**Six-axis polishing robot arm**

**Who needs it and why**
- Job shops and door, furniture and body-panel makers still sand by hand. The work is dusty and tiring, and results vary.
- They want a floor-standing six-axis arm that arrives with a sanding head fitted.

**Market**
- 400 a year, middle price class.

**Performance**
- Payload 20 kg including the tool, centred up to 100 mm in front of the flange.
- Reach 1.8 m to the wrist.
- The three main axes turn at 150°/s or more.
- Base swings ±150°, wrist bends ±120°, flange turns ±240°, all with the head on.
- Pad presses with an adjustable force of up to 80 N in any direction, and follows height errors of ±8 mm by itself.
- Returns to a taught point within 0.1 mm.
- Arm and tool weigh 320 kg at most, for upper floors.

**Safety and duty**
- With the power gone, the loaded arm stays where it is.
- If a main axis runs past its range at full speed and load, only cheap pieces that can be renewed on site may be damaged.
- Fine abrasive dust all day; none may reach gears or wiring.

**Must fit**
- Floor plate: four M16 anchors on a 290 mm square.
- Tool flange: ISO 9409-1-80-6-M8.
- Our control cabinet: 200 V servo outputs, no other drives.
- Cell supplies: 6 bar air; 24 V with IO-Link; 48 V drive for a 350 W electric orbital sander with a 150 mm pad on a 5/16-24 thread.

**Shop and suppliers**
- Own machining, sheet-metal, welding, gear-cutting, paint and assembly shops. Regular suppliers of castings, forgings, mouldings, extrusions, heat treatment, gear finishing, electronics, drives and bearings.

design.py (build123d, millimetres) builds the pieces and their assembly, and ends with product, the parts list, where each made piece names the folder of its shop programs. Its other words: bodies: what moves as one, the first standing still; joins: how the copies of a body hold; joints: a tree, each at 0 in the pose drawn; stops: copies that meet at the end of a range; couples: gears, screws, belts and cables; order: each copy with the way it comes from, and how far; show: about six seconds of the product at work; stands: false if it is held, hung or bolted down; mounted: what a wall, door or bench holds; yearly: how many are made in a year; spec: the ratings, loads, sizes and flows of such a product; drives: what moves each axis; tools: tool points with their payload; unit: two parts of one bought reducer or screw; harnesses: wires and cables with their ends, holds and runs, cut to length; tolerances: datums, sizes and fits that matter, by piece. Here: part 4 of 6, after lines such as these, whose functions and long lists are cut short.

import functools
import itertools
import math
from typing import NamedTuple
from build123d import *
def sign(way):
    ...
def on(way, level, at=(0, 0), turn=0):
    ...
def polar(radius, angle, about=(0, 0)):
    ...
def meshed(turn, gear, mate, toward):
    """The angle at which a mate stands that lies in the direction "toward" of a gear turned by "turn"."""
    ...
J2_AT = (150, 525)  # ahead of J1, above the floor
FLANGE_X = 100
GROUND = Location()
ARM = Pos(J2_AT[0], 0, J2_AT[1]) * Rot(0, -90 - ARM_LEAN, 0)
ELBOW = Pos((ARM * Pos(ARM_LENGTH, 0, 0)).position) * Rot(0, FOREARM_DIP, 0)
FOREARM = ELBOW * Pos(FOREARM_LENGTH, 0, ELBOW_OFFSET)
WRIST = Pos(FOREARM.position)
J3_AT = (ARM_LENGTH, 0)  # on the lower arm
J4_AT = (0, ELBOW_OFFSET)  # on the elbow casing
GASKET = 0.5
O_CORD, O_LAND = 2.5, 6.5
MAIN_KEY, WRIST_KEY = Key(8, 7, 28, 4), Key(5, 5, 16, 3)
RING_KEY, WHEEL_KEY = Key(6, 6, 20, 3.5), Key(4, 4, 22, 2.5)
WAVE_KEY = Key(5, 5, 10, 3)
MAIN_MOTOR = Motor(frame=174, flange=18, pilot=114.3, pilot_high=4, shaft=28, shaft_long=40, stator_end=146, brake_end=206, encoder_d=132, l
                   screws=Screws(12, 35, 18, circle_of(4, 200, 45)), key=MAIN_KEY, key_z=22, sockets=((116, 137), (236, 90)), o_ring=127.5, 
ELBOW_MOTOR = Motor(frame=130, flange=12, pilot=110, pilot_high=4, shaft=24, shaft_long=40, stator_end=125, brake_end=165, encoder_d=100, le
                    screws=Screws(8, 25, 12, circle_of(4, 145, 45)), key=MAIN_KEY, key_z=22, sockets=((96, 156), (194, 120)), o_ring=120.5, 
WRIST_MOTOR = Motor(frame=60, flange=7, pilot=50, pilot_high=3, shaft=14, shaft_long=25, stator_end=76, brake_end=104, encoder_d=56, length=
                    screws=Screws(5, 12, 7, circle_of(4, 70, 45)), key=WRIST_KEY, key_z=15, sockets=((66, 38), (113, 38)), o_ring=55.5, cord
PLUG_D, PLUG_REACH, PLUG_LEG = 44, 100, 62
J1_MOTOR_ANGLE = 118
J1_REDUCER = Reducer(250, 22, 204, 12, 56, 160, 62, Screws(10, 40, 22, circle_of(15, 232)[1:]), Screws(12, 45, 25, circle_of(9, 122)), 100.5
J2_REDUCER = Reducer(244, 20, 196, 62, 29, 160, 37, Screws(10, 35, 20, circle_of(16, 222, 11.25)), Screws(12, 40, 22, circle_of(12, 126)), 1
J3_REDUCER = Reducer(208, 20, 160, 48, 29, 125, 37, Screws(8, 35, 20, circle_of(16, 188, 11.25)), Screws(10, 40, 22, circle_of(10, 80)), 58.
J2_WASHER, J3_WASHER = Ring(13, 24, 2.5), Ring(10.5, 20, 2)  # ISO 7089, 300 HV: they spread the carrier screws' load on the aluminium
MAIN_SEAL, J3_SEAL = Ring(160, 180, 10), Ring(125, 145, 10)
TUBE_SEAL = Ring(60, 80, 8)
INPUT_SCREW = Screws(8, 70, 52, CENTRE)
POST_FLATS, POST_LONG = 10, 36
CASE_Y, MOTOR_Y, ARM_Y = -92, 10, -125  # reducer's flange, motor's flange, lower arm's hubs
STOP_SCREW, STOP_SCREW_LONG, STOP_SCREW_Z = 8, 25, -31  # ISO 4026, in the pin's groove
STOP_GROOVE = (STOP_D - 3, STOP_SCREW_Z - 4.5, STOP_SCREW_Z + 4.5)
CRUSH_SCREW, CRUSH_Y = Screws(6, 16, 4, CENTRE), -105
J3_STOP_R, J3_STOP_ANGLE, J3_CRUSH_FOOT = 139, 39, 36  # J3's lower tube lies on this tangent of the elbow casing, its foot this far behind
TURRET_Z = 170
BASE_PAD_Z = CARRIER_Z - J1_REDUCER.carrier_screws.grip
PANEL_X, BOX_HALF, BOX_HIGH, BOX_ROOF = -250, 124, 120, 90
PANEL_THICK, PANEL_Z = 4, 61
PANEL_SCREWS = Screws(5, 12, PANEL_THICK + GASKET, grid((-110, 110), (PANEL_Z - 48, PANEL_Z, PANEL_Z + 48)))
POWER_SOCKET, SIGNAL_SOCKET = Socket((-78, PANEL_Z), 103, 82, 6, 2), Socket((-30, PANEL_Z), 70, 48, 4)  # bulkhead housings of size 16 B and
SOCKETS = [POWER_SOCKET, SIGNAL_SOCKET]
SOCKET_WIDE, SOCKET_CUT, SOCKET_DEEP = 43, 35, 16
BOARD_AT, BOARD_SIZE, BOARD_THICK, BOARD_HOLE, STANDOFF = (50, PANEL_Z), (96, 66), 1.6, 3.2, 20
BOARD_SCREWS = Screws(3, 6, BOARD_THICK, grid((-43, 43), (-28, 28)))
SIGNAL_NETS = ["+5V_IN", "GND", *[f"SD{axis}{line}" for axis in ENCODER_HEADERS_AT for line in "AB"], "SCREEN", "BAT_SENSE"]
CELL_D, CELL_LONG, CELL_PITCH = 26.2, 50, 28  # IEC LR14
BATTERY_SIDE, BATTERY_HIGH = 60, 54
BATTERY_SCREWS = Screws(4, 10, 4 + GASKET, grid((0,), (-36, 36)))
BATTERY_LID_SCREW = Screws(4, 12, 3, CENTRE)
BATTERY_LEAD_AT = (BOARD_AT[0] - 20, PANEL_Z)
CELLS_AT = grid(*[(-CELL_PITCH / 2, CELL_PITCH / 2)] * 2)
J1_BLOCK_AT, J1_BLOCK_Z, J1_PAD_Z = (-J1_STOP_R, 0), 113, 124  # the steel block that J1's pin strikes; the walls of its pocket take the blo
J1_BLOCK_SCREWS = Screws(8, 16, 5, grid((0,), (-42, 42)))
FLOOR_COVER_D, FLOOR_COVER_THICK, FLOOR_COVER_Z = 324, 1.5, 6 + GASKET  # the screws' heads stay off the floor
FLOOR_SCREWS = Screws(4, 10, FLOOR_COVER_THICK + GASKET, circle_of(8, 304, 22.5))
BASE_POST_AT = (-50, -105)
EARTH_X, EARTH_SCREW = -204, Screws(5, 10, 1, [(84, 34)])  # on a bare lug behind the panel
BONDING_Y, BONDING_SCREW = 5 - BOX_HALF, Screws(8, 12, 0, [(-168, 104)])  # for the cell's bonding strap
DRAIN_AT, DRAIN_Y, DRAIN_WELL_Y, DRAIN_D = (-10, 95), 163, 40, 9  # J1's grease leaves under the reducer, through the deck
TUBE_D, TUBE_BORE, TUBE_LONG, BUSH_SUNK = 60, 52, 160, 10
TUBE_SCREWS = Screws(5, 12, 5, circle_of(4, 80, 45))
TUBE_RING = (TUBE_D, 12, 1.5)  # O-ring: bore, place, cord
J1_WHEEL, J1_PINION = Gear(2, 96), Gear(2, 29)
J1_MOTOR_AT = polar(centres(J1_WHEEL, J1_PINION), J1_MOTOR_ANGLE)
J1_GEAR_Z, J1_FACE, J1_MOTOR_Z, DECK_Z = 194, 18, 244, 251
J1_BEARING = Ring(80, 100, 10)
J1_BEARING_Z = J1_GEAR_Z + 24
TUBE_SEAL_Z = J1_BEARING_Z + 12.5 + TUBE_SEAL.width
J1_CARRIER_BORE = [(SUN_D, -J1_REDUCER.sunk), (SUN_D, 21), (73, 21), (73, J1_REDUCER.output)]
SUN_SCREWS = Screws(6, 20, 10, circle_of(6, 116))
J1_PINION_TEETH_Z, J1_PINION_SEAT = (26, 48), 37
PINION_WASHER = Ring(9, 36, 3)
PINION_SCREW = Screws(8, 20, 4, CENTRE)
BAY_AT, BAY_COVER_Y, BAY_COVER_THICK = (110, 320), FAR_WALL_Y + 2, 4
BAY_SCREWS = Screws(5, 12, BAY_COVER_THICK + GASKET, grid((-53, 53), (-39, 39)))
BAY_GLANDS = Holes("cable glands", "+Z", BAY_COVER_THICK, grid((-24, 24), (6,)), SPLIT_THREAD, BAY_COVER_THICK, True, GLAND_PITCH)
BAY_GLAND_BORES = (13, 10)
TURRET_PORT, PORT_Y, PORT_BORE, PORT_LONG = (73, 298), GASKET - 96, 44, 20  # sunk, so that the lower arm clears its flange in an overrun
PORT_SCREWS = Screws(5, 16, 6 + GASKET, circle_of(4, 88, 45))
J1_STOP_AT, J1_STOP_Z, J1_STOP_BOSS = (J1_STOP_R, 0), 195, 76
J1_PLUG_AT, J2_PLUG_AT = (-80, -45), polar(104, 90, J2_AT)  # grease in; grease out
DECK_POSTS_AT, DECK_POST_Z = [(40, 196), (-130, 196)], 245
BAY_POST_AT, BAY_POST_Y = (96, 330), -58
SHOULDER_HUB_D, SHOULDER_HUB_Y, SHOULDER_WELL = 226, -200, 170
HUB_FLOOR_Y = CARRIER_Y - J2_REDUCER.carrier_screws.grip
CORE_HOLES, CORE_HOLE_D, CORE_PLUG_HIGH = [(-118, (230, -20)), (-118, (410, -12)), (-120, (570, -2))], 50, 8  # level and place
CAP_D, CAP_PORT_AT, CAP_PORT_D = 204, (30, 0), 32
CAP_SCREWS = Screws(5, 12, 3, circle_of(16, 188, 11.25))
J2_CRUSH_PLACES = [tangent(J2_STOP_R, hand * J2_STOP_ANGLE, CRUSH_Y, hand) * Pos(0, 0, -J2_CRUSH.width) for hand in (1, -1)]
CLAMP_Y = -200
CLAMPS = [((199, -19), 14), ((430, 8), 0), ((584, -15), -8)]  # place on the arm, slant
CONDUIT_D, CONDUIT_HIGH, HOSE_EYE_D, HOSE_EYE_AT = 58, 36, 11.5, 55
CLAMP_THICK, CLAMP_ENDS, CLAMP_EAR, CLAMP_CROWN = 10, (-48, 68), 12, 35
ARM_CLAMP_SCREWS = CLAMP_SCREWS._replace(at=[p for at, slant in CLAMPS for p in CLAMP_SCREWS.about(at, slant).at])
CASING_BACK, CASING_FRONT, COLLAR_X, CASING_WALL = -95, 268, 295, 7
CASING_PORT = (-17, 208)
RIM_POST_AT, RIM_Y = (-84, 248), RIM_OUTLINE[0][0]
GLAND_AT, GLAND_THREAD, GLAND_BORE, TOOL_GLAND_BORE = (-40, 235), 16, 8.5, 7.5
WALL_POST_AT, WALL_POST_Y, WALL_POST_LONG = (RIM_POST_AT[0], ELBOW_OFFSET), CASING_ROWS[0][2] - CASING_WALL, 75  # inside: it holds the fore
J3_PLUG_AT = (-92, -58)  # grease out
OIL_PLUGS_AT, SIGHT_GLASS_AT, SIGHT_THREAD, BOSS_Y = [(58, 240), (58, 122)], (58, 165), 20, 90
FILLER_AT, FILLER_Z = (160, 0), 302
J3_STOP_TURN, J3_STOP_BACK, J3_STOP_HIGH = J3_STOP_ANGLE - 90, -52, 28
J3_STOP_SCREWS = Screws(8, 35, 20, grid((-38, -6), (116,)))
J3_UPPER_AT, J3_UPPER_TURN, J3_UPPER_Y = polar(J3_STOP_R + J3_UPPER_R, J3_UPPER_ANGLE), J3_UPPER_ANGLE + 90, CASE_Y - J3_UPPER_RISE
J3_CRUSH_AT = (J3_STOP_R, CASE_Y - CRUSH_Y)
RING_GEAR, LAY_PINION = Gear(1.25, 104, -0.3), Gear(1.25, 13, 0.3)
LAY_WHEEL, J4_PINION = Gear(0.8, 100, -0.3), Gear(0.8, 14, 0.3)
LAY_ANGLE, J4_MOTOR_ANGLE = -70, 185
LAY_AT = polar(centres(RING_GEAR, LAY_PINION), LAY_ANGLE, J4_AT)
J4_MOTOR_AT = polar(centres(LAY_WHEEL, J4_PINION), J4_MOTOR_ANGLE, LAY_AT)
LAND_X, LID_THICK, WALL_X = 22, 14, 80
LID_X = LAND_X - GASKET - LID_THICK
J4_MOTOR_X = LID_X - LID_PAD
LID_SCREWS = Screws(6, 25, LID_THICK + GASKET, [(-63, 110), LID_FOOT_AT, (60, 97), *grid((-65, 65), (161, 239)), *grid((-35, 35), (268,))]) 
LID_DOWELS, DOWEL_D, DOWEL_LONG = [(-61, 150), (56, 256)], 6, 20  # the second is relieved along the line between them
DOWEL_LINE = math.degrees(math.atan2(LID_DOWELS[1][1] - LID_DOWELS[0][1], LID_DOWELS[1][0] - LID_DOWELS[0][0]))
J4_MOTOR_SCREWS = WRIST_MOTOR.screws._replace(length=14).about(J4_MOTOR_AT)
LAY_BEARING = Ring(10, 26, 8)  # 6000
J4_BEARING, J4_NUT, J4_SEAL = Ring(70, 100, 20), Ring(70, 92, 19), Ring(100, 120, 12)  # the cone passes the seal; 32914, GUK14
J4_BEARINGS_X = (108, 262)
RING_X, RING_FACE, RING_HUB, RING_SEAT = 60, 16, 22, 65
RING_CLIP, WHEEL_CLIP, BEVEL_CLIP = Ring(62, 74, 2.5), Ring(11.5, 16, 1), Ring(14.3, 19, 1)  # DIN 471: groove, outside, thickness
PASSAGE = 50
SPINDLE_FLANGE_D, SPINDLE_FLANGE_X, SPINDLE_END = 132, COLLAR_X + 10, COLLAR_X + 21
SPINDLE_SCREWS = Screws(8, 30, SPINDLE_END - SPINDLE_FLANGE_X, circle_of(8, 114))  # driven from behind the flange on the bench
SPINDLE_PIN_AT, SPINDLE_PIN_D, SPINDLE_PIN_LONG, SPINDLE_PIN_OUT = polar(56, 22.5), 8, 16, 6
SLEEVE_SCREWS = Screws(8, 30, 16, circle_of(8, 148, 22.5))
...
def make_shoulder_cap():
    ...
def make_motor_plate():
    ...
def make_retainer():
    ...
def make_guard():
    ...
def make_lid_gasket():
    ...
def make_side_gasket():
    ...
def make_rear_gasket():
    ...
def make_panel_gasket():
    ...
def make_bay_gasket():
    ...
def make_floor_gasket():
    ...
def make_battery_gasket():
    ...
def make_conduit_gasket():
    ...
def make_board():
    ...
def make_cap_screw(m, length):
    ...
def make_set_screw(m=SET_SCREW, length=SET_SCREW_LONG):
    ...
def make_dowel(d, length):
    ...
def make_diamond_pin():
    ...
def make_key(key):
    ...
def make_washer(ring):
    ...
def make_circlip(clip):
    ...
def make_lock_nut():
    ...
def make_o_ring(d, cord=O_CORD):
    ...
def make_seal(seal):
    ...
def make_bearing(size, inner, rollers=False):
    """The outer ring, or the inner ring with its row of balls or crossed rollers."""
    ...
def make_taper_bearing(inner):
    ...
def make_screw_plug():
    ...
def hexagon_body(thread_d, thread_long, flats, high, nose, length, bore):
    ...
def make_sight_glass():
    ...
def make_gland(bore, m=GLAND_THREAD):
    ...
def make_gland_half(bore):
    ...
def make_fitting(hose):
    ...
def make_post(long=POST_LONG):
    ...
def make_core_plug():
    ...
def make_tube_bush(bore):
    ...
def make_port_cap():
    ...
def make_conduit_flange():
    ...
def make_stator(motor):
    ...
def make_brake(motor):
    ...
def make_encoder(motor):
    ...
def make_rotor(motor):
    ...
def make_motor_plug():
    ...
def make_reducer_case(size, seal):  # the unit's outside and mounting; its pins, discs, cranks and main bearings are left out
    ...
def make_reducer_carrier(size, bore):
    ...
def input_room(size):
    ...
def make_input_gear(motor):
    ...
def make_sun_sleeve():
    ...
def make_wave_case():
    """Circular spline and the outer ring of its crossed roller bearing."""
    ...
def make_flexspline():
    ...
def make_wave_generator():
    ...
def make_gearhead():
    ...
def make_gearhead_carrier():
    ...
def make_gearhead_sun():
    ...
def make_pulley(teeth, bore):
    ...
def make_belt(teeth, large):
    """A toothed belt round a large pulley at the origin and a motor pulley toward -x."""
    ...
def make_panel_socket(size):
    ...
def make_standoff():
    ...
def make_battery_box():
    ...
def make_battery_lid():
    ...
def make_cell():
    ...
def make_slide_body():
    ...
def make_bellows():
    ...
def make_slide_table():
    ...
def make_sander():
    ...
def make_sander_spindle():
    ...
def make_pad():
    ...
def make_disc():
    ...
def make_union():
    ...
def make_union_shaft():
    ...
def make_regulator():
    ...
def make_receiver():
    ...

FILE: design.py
@functools.cache
def make_air_valve():
    with BuildPart() as valve:
        add(hexagon_body(FITTING_THREAD, 7, 14, 8, 9, 26, 3))
        barrel([(0, 24, 0), (20, 24, 3), (20, 42, 5), (0, 42, 0)])
    return valve.part


# ---------------------------------------------------------------- Places

ACROSS = on("+X", 0)  # a piece built along z, laid along x
FLIP = Rot(180, 0, 0)
PANEL = on("+X", PANEL_X - PANEL_SCREWS.grip)
BATTERY = on("-X", PANEL_X - PANEL_SCREWS.grip - GASKET, BOARD_AT)
BOARD = on("+X", PANEL_X - GASKET + STANDOFF, BOARD_AT)
BAY_COVER = on("+Y", BAY_COVER_Y + GASKET, BAY_AT)
BAY_EXITS = [BAY_COVER * Pos(*at, BAY_COVER_THICK) for at in BAY_GLANDS.at]
J1_UNIT = on("-Z", TURRET_Z, turn=-J1_MOTOR_ANGLE)
J1_CARRIER = on("-Z", TURRET_Z)
J2_UNIT, J2_CARRIER = on("-Y", CASE_Y, J2_AT), ARM * on("-Y", CASE_Y)
J3_UNIT, J3_CARRIER = ELBOW * on("-Y", CASE_Y), ARM * on("-Y", CASE_Y, J3_AT)
J4_LINE = ELBOW * on("+X", 0, J4_AT)
LAY_TURN = meshed(0, RING_GEAR, LAY_PINION, LAY_ANGLE)
LAY_LINE = ELBOW * on("+X", 0, LAY_AT, LAY_TURN)
FAR_SIDE, NEAR_SIDE = FOREARM * on("+Y", 0), FOREARM * on("-Y", 0)
FAR_EAR, NEAR_EAR, J6_LINE = WRIST * on("+Y", 0), WRIST * on("-Y", 0), WRIST * ACROSS
J1_BLOCK, J1_PIN = on("+Z", J1_BLOCK_Z, J1_BLOCK_AT), on("-Z", J1_STOP_Z, J1_STOP_AT)
J3_STOPS = [ELBOW * on("-Y", CASE_Y, turn=J3_STOP_TURN), ELBOW * on("-Y", J3_UPPER_Y, J3_UPPER_AT, J3_UPPER_TURN)]
CRUSH_TUBES = [*[ARM * place for place in J2_CRUSH_PLACES], *[place * on("+X", -J3_CRUSH_FOOT, J3_CRUSH_AT) for place in J3_STOPS]]
MANIFOLD = FOREARM * Pos(MANIFOLD_X, 0, MANIFOLD_Z)
SANDER = WRIST * Pos(SLIDE_X, 0, SANDER_Z)
GEARHEAD = FOREARM * on("-Y", -SIDE_Y, J6_MOTOR_AT, 180)
MOTORS = {
    1: on("-Z", J1_MOTOR_Z, J1_MOTOR_AT, -J1_MOTOR_ANGLE - 90),
    2: on("-Y", MOTOR_Y, J2_AT, -90),
    3: ELBOW * on("-Y", MOTOR_Y, turn=180),
    4: ELBOW * on("+X", J4_MOTOR_X, J4_MOTOR_AT),
    5: FOREARM * on("+Y", SIDE_Y, J5_MOTOR_AT, 180),
    6: GEARHEAD * Pos(0, 0, -GEARHEAD_LONG),
}
MOTOR_KINDS = dict(zip(MOTORS, [MAIN_MOTOR] * 2 + [ELBOW_MOTOR] + [WRIST_MOTOR] * 3))
ROTORS = MOTORS | {
    1: on("-Z", J1_MOTOR_Z, J1_MOTOR_AT, -meshed(0, J1_WHEEL, J1_PINION, J1_MOTOR_ANGLE)),
    4: ELBOW * on("+X", J4_MOTOR_X, J4_MOTOR_AT, meshed(LAY_TURN, LAY_WHEEL, J4_PINION, J4_MOTOR_ANGLE)),
}
PLUG_TURNS = {1: (180, 150), 2: (-20, 20), 3: (0, 15)}  # where each elbow plug points: power, encoder
PLUGS = [MOTORS[axis] * on("+X", mouth, (0, -behind), turn) for axis, turns in PLUG_TURNS.items() for (behind, mouth), turn in zip(MOTOR_KINDS[axis].sockets, turns)]
PORTS = [on("-Y", PORT_Y - GASKET, TURRET_PORT), ELBOW * on("-Y", CASE_Y - GASKET, CASING_PORT)]
CLAMP_PLACES = [ARM * on("-Y", CLAMP_Y - CONDUIT_HIGH, at, slant) * on("+X", -CLAMP_THICK / 2) for at, slant in CLAMPS]
PULLEY_PLACES = [FAR_SIDE * Pos(0, 0, SIDE_Y), NEAR_EAR * Pos(0, 0, SIDE_Y), MOTORS[5], GEARHEAD]
PULLEY_BORES = [PULLEY_BEARING.bore] * 2 + [WRIST_MOTOR.shaft] * 2
POSTS = [on("-Z", BASE_PAD_Z, BASE_POST_AT, 20), *[on("+Z", DECK_POST_Z, at, turn) for at, turn in zip(DECK_POSTS_AT, (125, 215))], on("+Y", BAY_POST_Y, BAY_POST_AT)]
POSTS += [MANIFOLD * on("+Z", MANIFOLD_SIZE[2], SUPPORT_POST_AT), ELBOW * on("-Y", RIM_Y, RIM_POST_AT, 50)]
WALL_POST = ELBOW * on("-Y", WALL_POST_Y, WALL_POST_AT)
GLANDS = [ELBOW * on("+Y", BOSS_Y, GLAND_AT), FOREARM * on("+Z", FORK_LUG_HALF, FORK_LUG_AT)]
FITTINGS = [frame * on(holes.way, holes.level, at)
            for frame, holes in ((MANIFOLD, MANIFOLD_HOLES[0]), (MANIFOLD, MANIFOLD_HOLES[1]), (WRIST, REGULATOR_PORT), (WRIST, RECEIVER_LINES), (WRIST, CYLINDER_PORT))
            for at in holes.at]


def up(z):
    return Pos(0, 0, z)


def fitted(frame, screws, way="+Z", level=0):
    """The screws of a set, above the tapped face at this level."""
    return [frame * on(way, level + sign(way) * screws.grip, at) * make_cap_screw(screws.m, screws.length) for at in screws.at]


def washers(frame, size, washer):
    return [frame * Pos(*at, size.output + size.carrier_screws.grip) * make_washer(washer) for at in size.carrier_screws.at]


def split_gland(frame, bore):
    return [frame * Rot(0, 0, turn) * make_gland_half(bore) for turn in (0, 180)]


def keyed(frame, key, shaft, middle):
    return frame * Pos(shaft / 2 - key.seat, 0, middle) * make_key(key)


def in_groove(frame, d, level, inward, cord=O_CORD):
    return frame * up(level + inward * 0.4 * cord) * make_o_ring(d, cord)


def round_pilot(frame, bore, middle, cord):
    return frame * up(middle) * make_o_ring(bore - 0.8 * cord, cord)


if __name__ == "__main__":
    side_cover, side_gasket, motor_plate = make_side_cover(), make_side_gasket(), make_motor_plate()
    saddle, band = make_clamp_saddle(), make_clamp_band()
    taper_places = [J4_LINE * up(J4_BEARINGS_X[0] + J4_BEARING.width) * FLIP, J4_LINE * up(J4_BEARINGS_X[1])]
    lay_places = [LAY_LINE * up(LAY_START), LAY_LINE * up(WALL_X)]
    shaft_places = [NEAR_EAR * up(TRUNNION_START), NEAR_EAR * up(TRUNNION_END - PULLEY_BEARING.width), FAR_SIDE * up(WAVE_COVER_Y + 0.5)]
    plug_places = [on("+Z", DECK_Z - 4, J1_PLUG_AT), *[ARM * on("-Y", HUB_FLOOR_Y, at) for at in (CAP_PORT_AT, J3_AT)],
                   *[ELBOW * on("+Y", BOSS_Y, at) for at in OIL_PLUGS_AT], WRIST * on("+Z", BARREL_D / 2 - 5, WRIST_PLUG_AT),
                   on("+Y", DRAIN_Y, DRAIN_AT), on("+Y", MOTOR_Y, J2_PLUG_AT), ELBOW * on("+Y", MOTOR_Y, J3_PLUG_AT), ELBOW * on("+Z", FILLER_Z, FILLER_AT)]
    pulley_places = [place * up(PULLEY_Y - SIDE_Y) for place in PULLEY_PLACES]
    assembly = Compound(children=[
        GROUND * make_base(),  # Base-1
        up(BASE_PAD_Z) * make_cable_tube(),  # Cable tube-1
        round_pilot(up(BASE_PAD_Z), *TUBE_RING),  # Tube O-ring-1
        *fitted(GROUND, TUBE_SCREWS, "-Z", BASE_PAD_Z),  # Cable tube screw
        *[place * make_tube_bush(TUBE_BORE) for place in (on("-Z", BASE_PAD_Z - TUBE_SCREWS.grip), up(BASE_PAD_Z + TUBE_LONG))],  # Tube bush
        *fitted(GROUND, EARTH_SCREW, "-X", EARTH_X),  # Earth screw
        *fitted(GROUND, BONDING_SCREW, "-Y", BONDING_Y),  # Bonding screw
        on("-Z", FLOOR_COVER_Z) * make_floor_gasket(),  # Floor gasket-1
        on("-Z", FLOOR_COVER_Z - GASKET) * make_floor_cover(),  # Floor cover-1
        *fitted(GROUND, FLOOR_SCREWS, "-Z", FLOOR_COVER_Z),  # Floor cover screw
        PANEL * up(PANEL_THICK) * make_panel_gasket(),  # Panel gasket-1
        PANEL * make_panel(),  # Connector panel-1
        *fitted(GROUND, PANEL_SCREWS, "-X", PANEL_X),  # Panel screw
        PANEL * on("-Z", 0, POWER_SOCKET.at) * make_panel_socket(POWER_SOCKET),  # Power socket-1
        PANEL * on("-Z", 0, SIGNAL_SOCKET.at) * make_panel_socket(SIGNAL_SOCKET),  # Signal socket-1
        *[screw for socket in SOCKETS for screw in fitted(PANEL, socket.screws.about(socket.at), "-Z")],  # Socket screw
        *[PANEL * on("+Z", PANEL_THICK, at) * make_standoff() for at in BOARD_SCREWS.about(BOARD_AT).at],  # Standoff
        BOARD * make_board(),  # Encoder board-1
        *fitted(BOARD, BOARD_SCREWS),  # Board screw
        BATTERY * up(-GASKET) * make_battery_gasket(),  # Battery gasket-1
        BATTERY * make_battery_box(),  # Battery box-1
        *fitted(BATTERY, BATTERY_SCREWS, "+Z", -GASKET),  # Battery box screw
        *[BATTERY * Pos(*at, BATTERY_HIGH - CELL_LONG) * make_cell() for at in CELLS_AT],  # Backup cell
        BATTERY * up(BATTERY_HIGH) * make_battery_lid(),  # Battery lid-1
        *fitted(BATTERY, BATTERY_LID_SCREW, "+Z", BATTERY_HIGH),  # Battery lid screw
        *[place * make_post() for place in POSTS],  # Cable post
        WALL_POST * make_post(WALL_POST_LONG),  # Long cable post-1
        J1_BLOCK * make_j1_stop(),  # J1 stop-1
        *fitted(J1_BLOCK, J1_BLOCK_SCREWS),  # J1 stop screw
        J1_PIN * make_stop_pin(),  # Stop pin-1
        J1_PIN * on("+X", STOP_GROOVE[0] / 2 + STOP_SCREW_LONG, (0, STOP_SCREW_Z)) * make_set_screw(STOP_SCREW, STOP_SCREW_LONG),  # Stop set screw-1
        *[place * make_j2_crush_tube() for place in CRUSH_TUBES[:2]],  # J2 crush tube
        *[place * make_j3_crush_tube() for place in CRUSH_TUBES[2:]],  # J3 crush tube
        *[screw for place in CRUSH_TUBES for screw in fitted(place, CRUSH_SCREW)],  # Crush tube screw
        *[place * make_screw_plug() for place in plug_places],  # Lubricant plug

        *[MOTORS[k] * make_stator(MAIN_MOTOR) for k in (1, 2)],  # Main motor
        *[MOTORS[k] * make_brake(MAIN_MOTOR) for k in (1, 2)],  # Main motor brake
        *[MOTORS[k] * make_encoder(MAIN_MOTOR) for k in (1, 2)],  # Main motor encoder
        *[ROTORS[k] * make_rotor(MAIN_MOTOR) for k in (1, 2)],  # Main motor rotor
        *[in_groove(MOTORS[k], MAIN_MOTOR.o_ring, 0, -1) for k in (1, 2)],  # Main motor O-ring
        *[screw for k in (1, 2) for screw in fitted(MOTORS[k], MAIN_MOTOR.screws, "-Z")],  # Main motor screw
        MOTORS[3] * make_stator(ELBOW_MOTOR),  # Elbow motor-1
        MOTORS[3] * make_brake(ELBOW_MOTOR),  # Elbow motor brake-1
        MOTORS[3] * make_encoder(ELBOW_MOTOR),  # Elbow motor encoder-1
        ROTORS[3] * make_rotor(ELBOW_MOTOR),  # Elbow motor rotor-1
        in_groove(MOTORS[3], ELBOW_MOTOR.o_ring, 0, -1),  # Elbow motor O-ring-1
        *fitted(MOTORS[3], ELBOW_MOTOR.screws, "-Z"),  # Elbow motor screw
        *[MOTORS[k] * make_stator(WRIST_MOTOR) for k in (4, 5, 6)],  # Wrist motor
        *[MOTORS[k] * make_brake(WRIST_MOTOR) for k in (4, 5, 6)],  # Wrist motor brake
        *[MOTORS[k] * make_encoder(WRIST_MOTOR) for k in (4, 5, 6)],  # Wrist motor encoder
        *[ROTORS[k] * make_rotor(WRIST_MOTOR) for k in (4, 5, 6)],  # Wrist motor rotor
        *[place * make_motor_plug() for place in PLUGS],  # Motor plug
        *[keyed(ROTORS[k], MAIN_KEY, MOTOR_KINDS[k].shaft, MAIN_MOTOR.key_z) for k in (1, 2, 3)],  # Motor key

        J1_UNIT * make_reducer_case(J1_REDUCER, MAIN_SEAL),  # J1 reducer case-1
        J1_CARRIER * make_reducer_carrier(J1_REDUCER, J1_CARRIER_BORE),  # J1 reducer carrier-1
        up(J1_GEAR_Z) * make_sun_sleeve(),  # J1 reducer sun-1
        up(J1_GEAR_Z) * make_centre_gear(),  # Centre gear-1
        *fitted(GROUND, SUN_SCREWS, "+Z", J1_GEAR_Z),  # Centre gear screw
        up(J1_BEARING_Z) * make_bearing(J1_BEARING, False),  # Centre bearing outer ring-1
        up(J1_BEARING_Z) * make_bearing(J1_BEARING, True),  # Centre bearing inner ring-1
        ROTORS[1] * up(MAIN_MOTOR.pilot_high) * make_j1_pinion(),  # J1 pinion-1
        ROTORS[1] * up(MAIN_MOTOR.pilot_high + J1_PINION_SEAT) * make_washer(PINION_WASHER),  # Pinion washer-1
        *fitted(ROTORS[1], PINION_SCREW, "+Z", MAIN_MOTOR.shaft_long),  # Pinion screw with thread lock
        *fitted(J1_UNIT, J1_REDUCER.case_screws),  # J1 case screw
        *fitted(J1_CARRIER, J1_REDUCER.carrier_screws, "+Z", J1_REDUCER.output),  # J1 carrier screw
        in_groove(J1_UNIT, J1_REDUCER.pilot + O_LAND, 0, 1),  # J1 case O-ring-1
        *[unit * up(size.nose) * FLIP * make_seal(MAIN_SEAL) for unit, size in ((J1_UNIT, J1_REDUCER), (J2_UNIT, J2_REDUCER))],  # Main oil seal
        *[in_groove(unit, size.o_ring, size.output, -1) for unit, size in ((J1_UNIT, J1_REDUCER), (J2_UNIT, J2_REDUCER))],  # Carrier O-ring
        up(TUBE_SEAL_Z) * FLIP * make_seal(TUBE_SEAL),  # Tube oil seal-1

        GROUND * make_turret(),  # Turret-1
        BAY_COVER * up(-GASKET) * make_bay_gasket(),  # Bay gasket-1
        BAY_COVER * make_bay_cover(),  # Bay cover-1
        *fitted(BAY_COVER, BAY_SCREWS, "+Z", -GASKET),  # Bay cover screw
        *split_gland(BAY_EXITS[0], BAY_GLAND_BORES[0]),  # Deck gland
        *split_gland(BAY_EXITS[1], BAY_GLAND_BORES[1]),  # Shoulder gland
        J2_UNIT * make_reducer_case(J2_REDUCER, MAIN_SEAL),  # J2 reducer case-1
        J2_CARRIER * make_reducer_carrier(J2_REDUCER, input_room(J2_REDUCER)),  # J2 reducer carrier-1
        ROTORS[2] * up(MAIN_MOTOR.pilot_high) * make_input_gear(MAIN_MOTOR),  # J2 reducer input gear-1
        *[screw for k in (2, 3) for screw in fitted(ROTORS[k], INPUT_SCREW, "+Z", MAIN_MOTOR.shaft_long)],  # Input gear screw
        *fitted(J2_UNIT, J2_REDUCER.case_screws),  # J2 case screw
        *washers(J2_CARRIER, J2_REDUCER, J2_WASHER),  # J2 carrier washer
        *fitted(J2_CARRIER, J2_REDUCER.carrier_screws, "+Z", J2_REDUCER.output + J2_WASHER.width),  # J2 carrier screw
        in_groove(J2_UNIT, J2_REDUCER.pilot + O_LAND, 0, 1),  # J2 case O-ring-1
        *[place * up(-GASKET) * make_conduit_gasket() for place in PORTS],  # Conduit gasket
        *[place * make_conduit_flange() for place in PORTS],  # Conduit flange
        *[screw for place in PORTS for screw in fitted(place, PORT_SCREWS, "+Z", -GASKET)],  # Conduit flange screw

        ARM * make_lower_arm(),  # Lower arm-1
        *[ARM * on("+Y", *hole) * make_core_plug() for hole in CORE_HOLES],  # Core plug
        ARM * on("-Y", SHOULDER_HUB_Y) * make_shoulder_cap(),  # Shoulder cap-1
        *fitted(ARM, CAP_SCREWS, "-Y", SHOULDER_HUB_Y),  # Shoulder cap screw
        ARM * on("-Y", SHOULDER_HUB_Y - CAP_SCREWS.grip, CAP_PORT_AT) * make_port_cap(),  # Grease port cap-1
        *[place * saddle for place in CLAMP_PLACES],  # Clamp saddle
        *[place * band for place in CLAMP_PLACES],  # Clamp band
        *fitted(ARM, ARM_CLAMP_SCREWS, "-Y", CLAMP_Y),  # Clamp screw

        J3_UNIT * make_reducer_case(J3_REDUCER, J3_SEAL),  # J3 reducer case-1
        J3_CARRIER * make_reducer_carrier(J3_REDUCER, input_room(J3_REDUCER)),  # J3 reducer carrier-1
        ROTORS[3] * up(ELBOW_MOTOR.pilot_high) * make_input_gear(ELBOW_MOTOR),  # J3 reducer input gear-1
        J3_UNIT * up(J3_REDUCER.nose) * FLIP * make_seal(J3_SEAL),  # J3 oil seal-1
        *fitted(J3_UNIT, J3_REDUCER.case_screws),  # J3 case screw
        *washers(J3_CARRIER, J3_REDUCER, J3_WASHER),  # J3 carrier washer
        *fitted(J3_CARRIER, J3_REDUCER.carrier_screws, "+Z", J3_REDUCER.output + J3_WASHER.width),  # J3 carrier screw
        in_groove(J3_UNIT, J3_REDUCER.pilot + O_LAND, 0, 1),  # J3 case O-ring-1
        in_groove(J3_UNIT, J3_REDUCER.o_ring, J3_REDUCER.output, -1),  # J3 carrier O-ring-1
        ELBOW * make_elbow_casing(),  # Elbow casing-1
        ELBOW * on("+X", CASING_BACK - GASKET) * make_rear_gasket(),  # Rear gasket-1

        ELBOW * Pos(CASING_BACK - GASKET, 0, 0) * make_rear_cover(),  # Rear cover-1
        *fitted(ELBOW, REAR_COVER_SCREWS, "-X", CASING_BACK),  # Rear cover screw
        *split_gland(GLANDS[0], GLAND_BORE),  # Cable gland
        *[place * make_gland(TOOL_GLAND_BORE) for place in GLANDS[1:]],  # Tool gland
        ELBOW * on("+Y", BOSS_Y, SIGHT_GLASS_AT) * make_sight_glass(),  # Sight glass-1
        *[place * make_j3_stop() for place in J3_STOPS],  # J3 stop
        *[screw for place in J3_STOPS for screw in fitted(place, J3_STOP_SCREWS)],  # J3 stop screw

        J4_LINE * make_bearing_sleeve(),  # Bearing sleeve-1
        round_pilot(J4_LINE, *SLEEVE_RING),  # Sleeve O-ring-1
        *fitted(J4_LINE, SLEEVE_SCREWS, "+Z", CASING_FRONT),  # Sleeve screw
        *[place * make_taper_bearing(False) for place in taper_places],  # J4 bearing outer ring
        *[place * make_taper_bearing(True) for place in taper_places],  # J4 bearing inner ring
        J4_LINE * up(COLLAR_X - 0.5) * FLIP * make_seal(J4_SEAL),  # J4 oil seal-1
        J4_LINE * make_spindle(),  # J4 spindle-1
        J4_LINE * up(SPINDLE_LINER_X) * make_spindle_liner(),  # Spindle liner-1
        *[J4_LINE * place * make_tube_bush(PASSAGE) for place in (on("-Z", SPINDLE_START), up(SPINDLE_END))],  # Spindle bush
        J4_LINE * up(J4_BEARINGS_X[0] - J4_NUT.width) * make_lock_nut(),  # Spindle nut-1
        J4_LINE * up(RING_X) * make_ring_gear(),  # J4 ring gear-1
        keyed(J4_LINE, RING_KEY, RING_SEAT, RING_X + RING_HUB / 2),  # Ring gear key-1
        J4_LINE * up(RING_X - RING_CLIP.width) * make_circlip(RING_CLIP),  # Ring gear circlip-1
        LAY_LINE * make_pinion_shaft(),  # J4 pinion shaft-1
        LAY_LINE * up(WHEEL_X) * make_j4_wheel(),  # J4 wheel-1
        keyed(LAY_LINE, WHEEL_KEY, WHEEL_SEAT, WHEEL_X + WHEEL_HUB / 2),  # Wheel key-1
        LAY_LINE * up(WHEEL_X - WHEEL_CLIP.width) * make_circlip(WHEEL_CLIP),  # Wheel circlip-1
        *[place * make_bearing(LAY_BEARING, False) for place in lay_places],  # Pinion bearing outer ring
        *[place * make_bearing(LAY_BEARING, True) for place in lay_places],  # Pinion bearing inner ring
        ELBOW * on("+X", LAND_X - GASKET) * make_lid_gasket(),  # Lid gasket-1
        ELBOW * on("+X", LID_X) * make_gear_lid(),  # Gear lid-1
        ELBOW * on("+X", LAND_X - DOWEL_LONG / 2, LID_DOWELS[0]) * make_dowel(DOWEL_D, DOWEL_LONG),  # Lid dowel-1
        ELBOW * on("+X", LAND_X - DOWEL_LONG / 2, LID_DOWELS[1], DOWEL_LINE) * make_diamond_pin(),  # Lid diamond pin-1
        *fitted(ELBOW, LID_SCREWS, "-X", LAND_X),  # Lid screw
        J4_LINE * up(LAND_X - GASKET - TUBE_SEAL.width - 0.5) * make_seal(TUBE_SEAL),  # Tube oil seal-2
        ROTORS[4] * make_j4_pinion(),  # J4 motor pinion-1
        keyed(ROTORS[4], WRIST_KEY, WRIST_MOTOR.shaft, WRIST_MOTOR.key_z),  # Pinion key-1
        ROTORS[4] * up(HUB_BEARING_Z) * make_bearing(HUB_BEARING, False),  # Pinion hub bearing outer ring-1
        ROTORS[4] * up(HUB_BEARING_Z) * make_bearing(HUB_BEARING, True),  # Pinion hub bearing inner ring-1
        ROTORS[4] * up(TIP_SHOULDER_Z) * make_bearing(TIP_BEARING, False),  # Pinion tip bearing outer ring-1
        ROTORS[4] * up(TIP_SHOULDER_Z) * make_bearing(TIP_BEARING, True),  # Pinion tip bearing inner ring-1
        MOTORS[4] * up(PINION_SEAL_Z) * make_seal(PINION_SEAL),  # Pinion oil seal-1
        in_groove(MOTORS[4], WRIST_MOTOR.o_ring, 0, -1, WRIST_MOTOR.cord),  # J4 motor O-ring-1
        *fitted(ELBOW, J4_MOTOR_SCREWS, "-X", J4_MOTOR_X),  # J4 motor screw

        FOREARM * make_forearm(),  # Forearm-1
        *fitted(FOREARM, SPINDLE_SCREWS, "-X", SPINDLE_X),  # Spindle screw
        FOREARM * on("+X", SPINDLE_X - SPINDLE_PIN_OUT, SPINDLE_PIN_AT) * make_dowel(SPINDLE_PIN_D, SPINDLE_PIN_LONG),  # Spindle dowel-1
        *[side * up(SIDE_Y) * side_gasket for side in (FAR_SIDE, NEAR_SIDE)],  # Side gasket
        *[side * up(SIDE_Y + GASKET) * side_cover for side in (FAR_SIDE, NEAR_SIDE)],  # Side cover
        *[screw for side in (FAR_SIDE, NEAR_SIDE) for screw in fitted(side, COVER_SCREWS, "+Z", SIDE_Y)],  # Side cover screw
        *[place * motor_plate for place in (MOTORS[5], GEARHEAD)],  # Motor plate
        *[screw for place in (MOTORS[5], GEARHEAD) for screw in fitted(place, PLATE_SCREWS)],  # Motor plate screw
        *fitted(MOTORS[5], WRIST_MOTOR.screws, "-Z"),  # J5 motor screw
        *fitted(GEARHEAD, J6_MOTOR_SCREWS, "-Z"),  # J6 motor screw
        GEARHEAD * make_gearhead(),  # J6 gearhead-1
        GEARHEAD * make_gearhead_carrier(),  # J6 gearhead carrier-1
        GEARHEAD * make_gearhead_sun(),  # J6 gearhead sun-1
        keyed(MOTORS[6], WRIST_KEY, WRIST_MOTOR.shaft, WRIST_MOTOR.key_z),  # Sun key-1
        pulley_places[0] * make_pulley(J5_TEETH, PULLEY_BEARING.bore),  # J5 pulley-1
        pulley_places[1] * make_pulley(J6_TEETH, PULLEY_BEARING.bore),  # J6 pulley-1
        *[place * make_pulley(MOTOR_TEETH, WRIST_MOTOR.shaft) for place in pulley_places[2:]],  # Motor pulley
        *[keyed(place, WRIST_KEY, bore, WRIST_MOTOR.key_z) for place, bore in zip(PULLEY_PLACES, PULLEY_BORES)],  # Pulley key
        *[place * on("+X", WRIST_KEY.top(bore) + SET_SCREW_LONG, (0, WRIST_MOTOR.key_z)) * make_set_screw() for place, bore in zip(PULLEY_PLACES, PULLEY_BORES)],  # Pulley set screw
        FAR_SIDE * up(PULLEY_Y) * make_belt(J5_BELT, J5_TEETH),  # J5 belt-1
        NEAR_SIDE * up(PULLEY_Y) * make_belt(J6_BELT, J6_TEETH),  # J6 belt-1
        FAR_SIDE * make_wave_case(),  # J5 circular spline-1
        FAR_EAR * make_flexspline(),  # J5 flexspline-1
        FAR_SIDE * make_wave_generator(),  # J5 wave generator-1
        *fitted(FAR_EAR, WAVE_OUTPUT_SCREWS, "+Z", EAR_Y),  # J5 output screw
        FAR_SIDE * make_j5_input_shaft(),  # J5 input shaft-1
        keyed(FAR_SIDE, WAVE_KEY, PULLEY_BEARING.bore, WAVE_KEY_Y),  # Wave generator key-1
        FAR_SIDE * up(WAVE_BEARING_Y) * make_bearing(WAVE_BEARING, False),  # Pilot bearing outer ring-1
        FAR_SIDE * up(WAVE_BEARING_Y) * make_bearing(WAVE_BEARING, True),  # Pilot bearing inner ring-1
        FAR_SIDE * up(WAVE_COVER_Y) * make_j5_input_cover(),  # J5 input cover-1
        *fitted(FAR_SIDE, WAVE_CASE_SCREWS, "+Z", WAVE_SEAT_Y),  # J5 case screw
        *[place * make_bearing(PULLEY_BEARING, False) for place in shaft_places],  # Shaft bearing outer ring
        *[place * make_bearing(PULLEY_BEARING, True) for place in shaft_places],  # Shaft bearing inner ring
        NEAR_SIDE * up(FORK_HALF + 4) * make_seal(J5_SEAL),  # J5 oil seal-1
        NEAR_SIDE * up(SIDE_Y - J5_BEARING.width) * make_bearing(J5_BEARING, False),  # J5 bearing outer ring-1
        NEAR_SIDE * up(SIDE_Y - J5_BEARING.width) * make_bearing(J5_BEARING, True),  # J5 bearing inner ring-1
        NEAR_SIDE * up(SIDE_Y) * make_retainer(),  # Bearing retainer-1
        *fitted(NEAR_SIDE, RETAINER_SCREWS, "+Z", SIDE_Y),  # Retainer screw with thread lock
        MANIFOLD * make_manifold(),  # Hose support-1
        *fitted(MANIFOLD, MANIFOLD_SCREWS),  # Hose support screw
        FITTINGS[0] * make_fitting(HOSE_D),  # Inlet fitting-1
        *[place * make_fitting(PILOT_HOSE_D) for place in FITTINGS[1:]],  # Air fitting

        WRIST * make_wrist_housing(),  # Wrist housing-1
        NEAR_EAR * make_trunnion(),  # Trunnion-1
        *fitted(NEAR_EAR, TRUNNION_SCREWS, "+Z", EAR_Y),  # Trunnion screw
        NEAR_EAR * make_bevel_pinion(),  # Bevel pinion-1
        NEAR_EAR * up(TRUNNION_END) * make_circlip(BEVEL_CLIP),  # Bevel circlip-1
        J6_LINE * Rot(0, 0, -180 / BEVEL_RING.teeth) * make_bevel_ring(),  # Bevel ring gear-1
        J6_LINE * make_liner(),  # Wrist liner-1
        J6_LINE * up(LINER_SEAL_X) * make_washer(LINER_SEAL_FREE),  # Liner rotary seal-1
        J6_LINE * make_cable_guide(),  # Cable guide-1
        J6_LINE * up(SHIM_X) * make_washer(SHIM),  # Bevel shim-1
        J6_LINE * up(J6_BEARING_X) * make_bearing(J6_BEARING, False, True),  # J6 bearing outer ring-1
        J6_LINE * up(J6_BEARING_X) * make_bearing(J6_BEARING, True, True),  # J6 bearing inner ring-1
        J6_LINE * up(J6_CAP_X) * make_j6_cap(),  # J6 bearing cap-1
        *fitted(J6_LINE, J6_CAP_SCREWS, "+Z", BARREL_FRONT),  # J6 cap screw
        J6_LINE * up(J6_CAP_X + 2.5 + J6_SEAL.width) * FLIP * make_seal(J6_SEAL),  # J6 oil seal-1
        J6_LINE * make_tool_flange(),  # Tool flange-1
        *fitted(J6_LINE, BEVEL_SCREWS, "+Z", FLANGE_JOINT),  # Flange screw

        J6_LINE * up(FLANGE_X) * make_adapter(),  # Tool adapter-1
        J6_LINE * Pos(*TOOL_PIN_AT, FLANGE_X - 8) * make_dowel(TOOL_PIN_D, 16),  # Tool dowel-1
        J6_LINE * up(BACK_X) * make_back_plate(),  # Tool plate-1
        *fitted(J6_LINE, TOOL_SCREWS, "+Z", FLANGE_X),  # Tool screw
        J6_LINE * make_union(),  # Rotary union-1
        J6_LINE * make_union_shaft(),  # Rotary union shaft-1
        *fitted(J6_LINE, UNION_SCREWS, "+Z", FLANGE_X + ADAPTER_TOP),  # Union screw
        J6_LINE * Pos(*HEAD_PIN_AT, BACK_X - 8) * make_dowel(TOOL_PIN_D, 16),  # Tool dowel-2
        *fitted(J6_LINE, HEAD_SCREWS, "+Z", BACK_X),  # Head screw
        J6_LINE * up(BACK_X + BACK_THICK) * make_spacer(),  # Slide spacer-1
        WRIST * make_slide_body(),  # Compliance cylinder-1
        WRIST * make_slide_table(),  # Compliance table-1
        WRIST * make_bellows(),  # Compliance bellows-1
        *fitted(WRIST, SLIDE_SCREWS, "-X", SLIDE_X - SLIDE_SIZE[0] / 2),  # Slide screw
        WRIST * make_regulator(),  # Air regulator-1
        *fitted(WRIST, REGULATOR_SCREWS, "-X", BACK_X),  # Regulator screw
        WRIST * up(BACK_OUTLINE[0][1] - GUARD_THICK) * make_guard(),  # Tool guard-1
        *fitted(WRIST, GUARD_SCREWS, "-Z", BACK_OUTLINE[0][1]),  # Guard screw
        SANDER * up(-MOUNT_HIGH) * make_sander_mount(),  # Sander mount-1
        *fitted(SANDER, MOUNT_SCREWS, "+Z", -MOUNT_HIGH),  # Mount screw
        SANDER * make_sander(),  # Sander-1
        SANDER * make_sander_spindle(),  # Sander rotor-1
        *fitted(SANDER, SANDER_SCREWS),  # Sander screw
        SANDER * up(PAD_Z - SANDER_Z) * make_pad(),  # Backing pad-1
        SANDER * up(PAD_Z - SANDER_Z + PAD_HIGH) * make_disc(),  # Abrasive disc-1
        J6_LINE * up(BRACKET_X) * make_receiver_bracket(),  # Receiver bracket-1
        *fitted(WRIST, BRACKET_SCREWS, "+X", BRACKET_X),  # Bracket screw
        WRIST * make_receiver(),  # Air receiver-1
        *fitted(WRIST, RECEIVER_SCREWS, "+X", BRACKET_X + BRACKET_THICK),  # Receiver screw
        *[WRIST * on("+X", RECEIVER_PORTS.level, at) * make_air_valve() for at in RECEIVER_PORTS.at],  # Receiver valve
    ])


# ---------------------------------------------------------------- Wiring


def point(frame, *at):
    return [round(v, 3) for v in (frame * Pos(*at)).position]


def heading(frame, *way):
    return [round(v, 6) for v in ((frame * Pos(*(way or (0, 0, 1)))).position - frame.position).normalized()]


def led(frame, *places):
    return [point(frame, *at) for at in places]


def end(copy, by, frame, at=(0, 0, 0), out=(0, 0, 1), **more):
    return {"on": copy, "by": by, "at": point(frame, *at), "out": heading(frame, *out), **more}


def hold(frame, at=(0, 0, 0), along=(0, 0, 1), **by):
    return {"at": point(frame, *at), "along": heading(frame, *along), **by}


def panel_end(copy, socket):
    """The back of a socket's insert: the heavy contacts are numbered first, and the earth terminal also bonds its housing and the panel."""
    frame = PANEL * on("-Z", 0, socket.at)
    places = {**dict(enumerate(socket.heavy_contacts + socket.contacts, 1)), "PE": (0, 7 - socket.cut / 2)}
    pins = {str(pin): point(frame, *place, -SOCKET_DEEP) for pin, place in places.items()}
    return end(copy, "ferrule", frame, (0, 0, -SOCKET_DEEP), (0, 0, -1), pins=pins)  # crimp contacts that latch in the insert


def motor_end(name):
    """A motor's power plug ("M") or its encoder plug ("E")."""
    j, axis = "ME".index(name[0]), int(name[1])
    motor, k = MOTOR_COPIES[axis]
    copy, small = ((f"{motor}-{k}", "Mini-Fit 2x3"), (f"{motor} encoder-{k}", "Micro-Fit 2x3"))[j]
    if axis in PLUG_TURNS:
        plug = 2 * axis + j - 1  # an encoder's plug has the same shell with an insert of signal contacts
        return end(copy, "M40 6", PLUGS[plug - 1], (PLUG_LEG, 0, PLUG_REACH), (1, 0, 0), drawn=f"Motor plug-{plug}", after=f"Motor plug-{plug}", keyed="coded insert")
    behind, mouth = WRIST_MOTOR.sockets[j]
    later = {"after": f"@J{axis} motor"} if axis in FOREARM_AXES else {}
    return end(copy, small, MOTORS[axis], (mouth, 0, -behind), (1, 0, 0), row=heading(MOTORS[axis], 0, 1, 0), keyed="label, and the length of its branch", **later)


def motor_ends(*names):
    return {name: motor_end(name) for name in names}


def encoder_nets(axis):
    return ["+5V", "GND", "VBAT", f"SD{axis}A", f"SD{axis}B", "SCREEN"]


def halves(pairs, harness, **more):
    """This harness's halves of the plug pairs in the turret's bay or behind the rear cover."""
    return {name: {"by": by, "body": body, "at": point(frame), "out": heading(frame, 1 if harness == first else -1, 0, 0), "row": heading(frame, 0, 1, 0),
                   "mates": f"{second if harness == first else first}.{name}", "keyed": "coloured housing and label", **more}
            for name, (by, body, frame, first, second) in pairs.items() if harness in (first, second)}


def forearm_plug(side, other, **more):
    """One half of the plug pair on the forearm, where the rotary union's leads end."""
    return {"by": "Deutsch 8", "body": "forearm", "at": point(FOREARM, *TOOL_PLUG_AT), "out": heading(FOREARM, side, 0, -0.4 * side), "row": heading(FOREARM, 0, 1, 0), "mates": f"{other}.plug", **more}


def pins(name, first=1):
    return (f"{name}.{pin}" for pin in itertools.count(first))


def carried(kind, plugs):
    """For each axis whose motor ("M") or encoder ("E") these plugs carry: the plug, and the first of its six pins."""
    return {int(axis): (name, 6 * k + 1) for name in plugs for k, axis in enumerate(name.partition(kind)[2])}


def motor_wires(axis, phase_pins, brake_pins, far_pins):
    mm2, amps = MOTOR_FEEDS[axis]
    cores = [(net, phase_pins, mm2, colour, load) for net, colour, load in (("U", "red", amps), ("V", "white", amps), ("W", "black", amps), ("PE", "green-yellow", 0))]
    cores += [("BKP", brake_pins, 0.5, "brown", 0.4), ("BKM", brake_pins, 0.5, "blue", 0.4)]
    return [[f"{net}{axis}", next(near_pins), next(far_pins), f"{size} mm2 flex PTFE 600 V {colour}", load] for net, near_pins, size, colour, load in cores]


def encoder_cable(axis, start, start_pin, finish, finish_pin):
    colours = ("red", "black", "orange", "blue", "white", "grey")
    return {"kind": "6x0.14 screened twisted-pair torsion robot cable", "d": 5, "from": start, "to": finish,
            "cores": [[net, str(start_pin + k), str(finish_pin + k), colour, 0.1] for k, (net, colour) in enumerate(zip(encoder_nets(axis), colours))]}


def extension(near, far):
    """The ends, wires and cables of a harness that carries its axes on from these plugs to those."""
    return {"ends": near | far,
            "wires": [wire for axis, plug in carried("M", far).items() for wire in motor_wires(axis, *[pins(*carried("M", near)[axis])] * 2, pins(*plug))],
            "cables": [encoder_cable(axis, *carried("E", near)[axis], *plug) for axis, plug in carried("E", far).items()]}


def tool_wires(cores, near_pins, far_pins):
    return [[net, next(near_pins), next(far_pins), f"{mm2} mm2 PTFE {colour}", amps] for net, mm2, colour, amps in cores]


def tied(k, bundle):
    return hold(POSTS[k - 1], (0, 0, POST_LONG + bundle / 2), (1, 0, 0), tie=f"Cable post-{k}")


def gripped(piece, place):
    return hold(place, (0, 0, 10), by=f"{piece} gland-1", after=f"@{piece} gland")


def bay_turn(name):
    """Where a branch is led from the tie in the bay round to its plug; the turn lets the pair come to the window."""
    x, y, z = BAY_PAIRS[name][2].position
    return (x, y, z + 66), (x + 52, y, z + 33)


def union_side(by, angle):
    return end("Rotary union-1", by, WRIST, (UNION_SIDE_X, *polar(UNION_D / 2, angle)), (0, *polar(1, angle)))


def regulator_plug(k):
    return end("Air regulator-1", "M8 3", WRIST, REGULATOR_SOCKETS[k], (0, -1, 0), exit=heading(WRIST, 1, 0, 0), keyed="one has pins, the other sockets")


def covered(cover, *via):
    return {"via": list(via), "cover": cover}


def hose(start, finish, d, colour="black"):
    return {"kind": f"{colour} PU hose {d}x{0.625 * d:g}", "d": d, "from": start, "to": finish}


def fitting(k):
    return end(f"Air fitting-{k}" if k else "Inlet fitting-1", "fitting", FITTINGS[k], (0, 0, FITTING_LONG))


# Rails, the first four from the controller's cabinet, whose emergency stop board cuts the amplifier and lets the brakes fall:
#   motors    200 V three-phase from the six-axis amplifier, through the power socket: J1 and J2 17 A (41 A peak, 0.76 N m/A) on 4 mm2 and 40 A contacts,
#             J3 6.7 A (17 A for under a second) on 1 mm2, J4 to J6 2.6 A (8 A) on 0.5 mm2; each with its own earth wire
#   earth     from the power socket to the base on 4 mm2; turret, elbow casing and forearm through their motors' earth wires
#   brakes    90 V DC, 0.4 A each, from the amplifier's brake outputs, through the power socket, on 0.5 mm2
#   encoders  5 V, 0.6 A, and six serial pairs, through the signal socket and the encoder board (fuse 1.5 A); a screened cable to each
#   backup    6 V from the battery box, through the encoder board (fuse 0.25 A, diode), in the same cables
#   sander    48 V three-phase, 6 A, from its drive in the cell, on 0.75 mm2, outside the arm, through the hollow wrist and the rotary union
#   control   24 V and IO-Link, the same way, to the regulator: they set both cylinder pressures and bring back the stroke
#   air       6 bar from the cell, the same way, to the regulator; from there 0 to 4 bar through the receiver to the cylinder's cap end, and to its rod end
MOTOR_COPIES = {1: ("Main motor", 1), 2: ("Main motor", 2), 3: ("Elbow motor", 1), 4: ("Wrist motor", 1), 5: ("Wrist motor", 2), 6: ("Wrist motor", 3)}
MOTOR_FEEDS = {1: (4, 17), 2: (4, 17), 3: (1, 6.7), 4: (0.5, 2.6), 5: (0.5, 2.6), 6: (0.5, 2.6)}
HEAVY_AXES, FOREARM_AXES = (1, 2), (5, 6)
HEAVY_PINS, LIGHT_PINS = pins("power"), pins("power", len(POWER_SOCKET.heavy_contacts) + 1)
BAY_PAIRS = {f"bay {name}": (by, "turret", Pos(178, y, z), "Base", other) for name, by, y, z, other in (
    ("M1", "Powerpole 2x3", -20, 264, "Deck leads"), ("E12", "Micro-Fit 2x6", 8, 264, "Deck leads"), ("M2", "Powerpole 2x3", 8, 290, "Shoulder lead"),
    ("M34", "Mini-Fit 2x6", -56, 260, "Arm"), ("M56", "Mini-Fit 2x6", -56, 277, "Arm"), ("E34", "Micro-Fit 2x6", -56, 294, "Arm"), ("E56", "Micro-Fit 2x6", -24, 290, "Arm"))}
ELBOW_PAIRS = {f"elbow {name}": (by, "elbow", ELBOW * Pos(at) * Rot(0, 0, turn) * Rot(90, 0, 0), "Arm", other) for name, by, at, turn, other in (
    ("M3", "Mini-Fit 2x3", (-26, 10, 244), -90, "Elbow lead"), ("E3", "Micro-Fit 2x3", (-52, 10, 244), -90, "Elbow lead"),
    ("M56", "Mini-Fit 2x6", (-80, -44, 182), -15, "Forearm"), ("E56", "Micro-Fit 2x6", (-76, -44, 244), -15, "Forearm"))}
J1_COIL = [(*polar(radius, 290 + 45 * k), 19) for k, radius in enumerate((122, 124, 120, 112, 102, 92, 81, 70, 60))]  # it winds and unwinds on the floor cover
TOOL_PLUG_AT = (-195, 16, 122)
SANDER_CORES = [("SANDER_U", 0.75, "brown", 6), ("SANDER_V", 0.75, "black", 6), ("SANDER_W", 0.75, "grey", 6), ("SANDER_PE", 0.75, "green-yellow", 0)]
CONTROL_CORES = [("TOOL_24V", 0.34, "red", 0.2), ("TOOL_0V", 0.34, "blue", 0.2), ("TOOL_LINK", 0.34, "white", 0.05)]
CONDUIT, TOOL_SLEEVE = f"sleeve {CONDUIT_D - 2}", "sleeve 7"  # a corrugated conduit, and the jacket of the sander's torsion cable
HARNESSES = [
    {"name": "Base", "after": "Panel gasket-1",
     "ends": {"power": panel_end("Power socket-1", POWER_SOCKET),
              "earth": end("Earth screw-1", f"ring M{EARTH_SCREW.m}", GROUND, (EARTH_X, *EARTH_SCREW.at[0]), (0, -1, -0.4), row=[-1, 0, 0]),
              **{f"B{axis}": {"board": "Encoder board-1", "ref": f"J{axis}", "keyed": "numbered label"} for axis in MOTORS}, **halves(BAY_PAIRS, "Base")},
     "holds": {"fan": hold(GROUND, (-130, 70, 55), (1, 0, 0)), "foot": tied(1, 21), "bay": tied(4, 21)},
     "runs": [*[[f"B{axis}", length, "fan"] for axis, length in zip(MOTORS, (110, 105, 100, 95, 105, 100))],
              covered("braid", "fan", 340, (-80, 60, 55), (-70, 10, 52), (-115, -30, 46), (-105, -80, 42), "foot"),  # slack that lets the panel come out by a hand's breadth
              covered("braid", "power", 310, (-175, -60, 60), (-140, 5, 66), (-95, -5, 68), (-105, -70, 56), "foot"),
              ["power", 250, (-180, -70, 80), (-160, -20, 40), (-200, 30, 18), "earth"],
              ["foot", 1250, *J1_COIL, (42, -12, 24), (14, 14, 52), (0, 0, 100), (3, 0, 240), (30, -4, 303), "bay"],  # loose wires, with no sleeve where they twist
              *[covered("braid", "bay", 225, *bay_turn(name), name) for name in BAY_PAIRS]],
     "wires": [*[wire for axis, plug in carried("M", BAY_PAIRS).items() for wire in motor_wires(axis, HEAVY_PINS if axis in HEAVY_AXES else LIGHT_PINS, LIGHT_PINS, pins(*plug))],
               ["PE", "power.PE", "earth.1", "4 mm2 PTFE 600 V green-yellow", 0]],
     "cables": [encoder_cable(axis, f"B{axis}", 1, *plug) for axis, plug in carried("E", BAY_PAIRS).items()]},
    {"name": "Deck leads", "after": "Bay cover-1", **extension(halves(BAY_PAIRS, "Deck leads", after="Bay gasket-1"), motor_ends("M1", "E1", "E2")),  # through the cover while it is held off
     "holds": {"gland": gripped("Deck", BAY_EXITS[0]), "deck": tied(2, 13), "rear": tied(3, 11)},
     "runs": [["bay M1", 140, "gland"], ["bay E12", 155, (105, -8, 290), "gland"],
              covered("sleeve", "gland", 170, (82, 120, 300), "deck"), covered("sleeve", "deck", 215, (-20, 245, 286), "rear"), ["deck", 360, (120, 140, 285), (235, 160, 310), "E2"],
              covered("sleeve", "rear", 420, (-205, 100, 285), (-195, -30, 295), (-205, -85, 335), "M1"), ["rear", 380, (-185, 110, 290), (-150, -10, 340), (-170, -60, 400), "E1"]]},
    {"name": "Shoulder lead", "after": "Bay cover-1", **extension(halves(BAY_PAIRS, "Shoulder lead", after="Bay gasket-1"), motor_ends("M2")),
     "holds": {"gland": gripped("Shoulder", BAY_EXITS[1])},
     "runs": [["bay M2", 80, "gland"], covered("sleeve", "gland", 270, (165, 85, 300), (225, 55, 292), (255, 70, 288), "M2")]},

    {"name": "Arm", "after": "Long cable post-1", **extension(halves(BAY_PAIRS, "Arm"), halves(ELBOW_PAIRS, "Arm") | motor_ends("M4", "E4")),
     "holds": {"turret": hold(PORTS[0], (0, 0, PORT_LONG - 2), by="Conduit flange-1"),
               **{f"clamp {k}": hold(place, (0, 0, CLAMP_THICK / 2), by=f"Clamp band-{k}") for k, place in enumerate(CLAMP_PLACES, 1)},
               "casing": hold(PORTS[1], (0, 0, PORT_LONG - 2), by="Conduit flange-2")},
     "runs": [*[[name, 150, "turret"] for name in halves(BAY_PAIRS, "Arm")],
              covered(CONDUIT, "turret", 680, (88, -206, 318), (135, -262, 375), (185, -268, 430), (207, -262, 490), (189, -252, 556), (143, -244, 608), (77, -238, 645), "clamp 1"),
              covered(CONDUIT, "clamp 1", 234, "clamp 2"), covered(CONDUIT, "clamp 2", 156, "clamp 3"),
              covered(CONDUIT, "clamp 3", 515, (-334, -240, 989), (-375, -250, 1068), (-383, -255, 1140), (-372, -222, 1215), "casing"),
              covered("braid", "casing", 130, "elbow M3"), ["casing", 130, "elbow E3"],
              covered("braid", "casing", 270, *led(ELBOW, (-20, -30, 170), (-25, 35, 155), (-50, 65, 135)), "M4"), ["casing", 295, *led(ELBOW, (-28, -30, 170), (-50, 40, 160), (-90, 68, 138)), "E4"],
              covered("braid", "casing", 100, "elbow M56"), ["casing", 100, "elbow E56"]]},
    {"name": "Elbow lead", "after": "Long cable post-1", **extension(halves(ELBOW_PAIRS, "Elbow lead"), motor_ends("M3", "E3")),
     "holds": {"gland": gripped("Cable", GLANDS[0]), "fork": hold(ELBOW, (-100, 172, 170), (-0.6, 0.1, -0.8))},
     "runs": [["elbow M3", 85, "gland"], ["elbow E3", 85, "gland"], covered("sleeve", "gland", 135, "fork"),
              covered("sleeve", "fork", 470, *led(ELBOW, (-170, 170, 65), (-182, 160, -40), (-221, 130, -146)), "M3"),
              ["fork", 465, *led(ELBOW, (-170, 170, 65), (-182, 165, -40), (-200, 190, -146)), "E3"]]},
    {"name": "Forearm", "after": "Spindle screw-1",  # tied in the forearm on the bench, before the motors go in
     **extension(halves(ELBOW_PAIRS, "Forearm", after="Long cable post-1"), motor_ends("M5", "E5", "M6", "E6")),
     "holds": {"wall": hold(WALL_POST, (0, 0, WALL_POST_LONG + 5.5), (1, 0, 0), tie="Long cable post-1", after="Long cable post-1"),
               "roof": hold(FOREARM, (sum(TIE_BAR_X) / 2, TIE_BAR_Y + 11, TIE_BAR_Z), (1, 0, 0), tie="Forearm-1")},
     "runs": [covered("braid", "elbow M56", 95, *led(ELBOW, (-120, -20, 190)), "wall"), ["elbow E56", 110, *led(ELBOW, (-122, -20, 220)), "wall"],
              ["wall", 640, *led(ELBOW, (20, 0, 200), (300, 0, 200)), *led(FOREARM, (-400, -5, 42)), "roof"],  # loose wires along the axis share J4's twist
              covered("braid", "roof", 265, *led(FOREARM, (-295, 12, 44), (-305, 40, 44), (-400, 34, 42), (-415, 26, 14)), "M6"),
              ["roof", 440, *led(FOREARM, (-285, 15, 52), (-295, 56, 52), (-400, 64, 48), (-420, 69, 16)), "E6"],
              covered("braid", "roof", 115, "M5"), ["roof", 115, "E5"]]},
    {"name": "Signal", "after": "Battery box screw-1",
     "ends": {"socket": panel_end("Signal socket-1", SIGNAL_SOCKET), "board": {"board": "Encoder board-1", "ref": "J7"}},
     "runs": [covered("twisted", "socket", 90, (-195, -10, 64), "board")],
     "wires": [[net, f"socket.{pin}", f"board.{pin}", f"AWG24 PTFE {colour}", 0.6 if pin < 3 else 0.05]
               for pin, (net, colour) in enumerate(zip(SIGNAL_NETS, ["red", "black", *["blue", "white"] * len(MOTORS), "grey", "orange"]), 1)]},
    {"name": "Battery", "after": "Battery box screw-1",
     "ends": {"box": end("Battery box-1", "lead", PANEL, (*BATTERY_LEAD_AT, -GASKET)), "board": {"board": "Encoder board-1", "ref": "J8"}},
     "runs": [covered("twisted", "box", 95, (-239, 28, 45), (-232, 25, 24), (-210, 25, 24), "board")],
     "wires": [["BAT", "box.1", "board.1", "AWG24 red", 0.01], ["GND", "box.2", "board.2", "AWG24 black", 0.01]]},
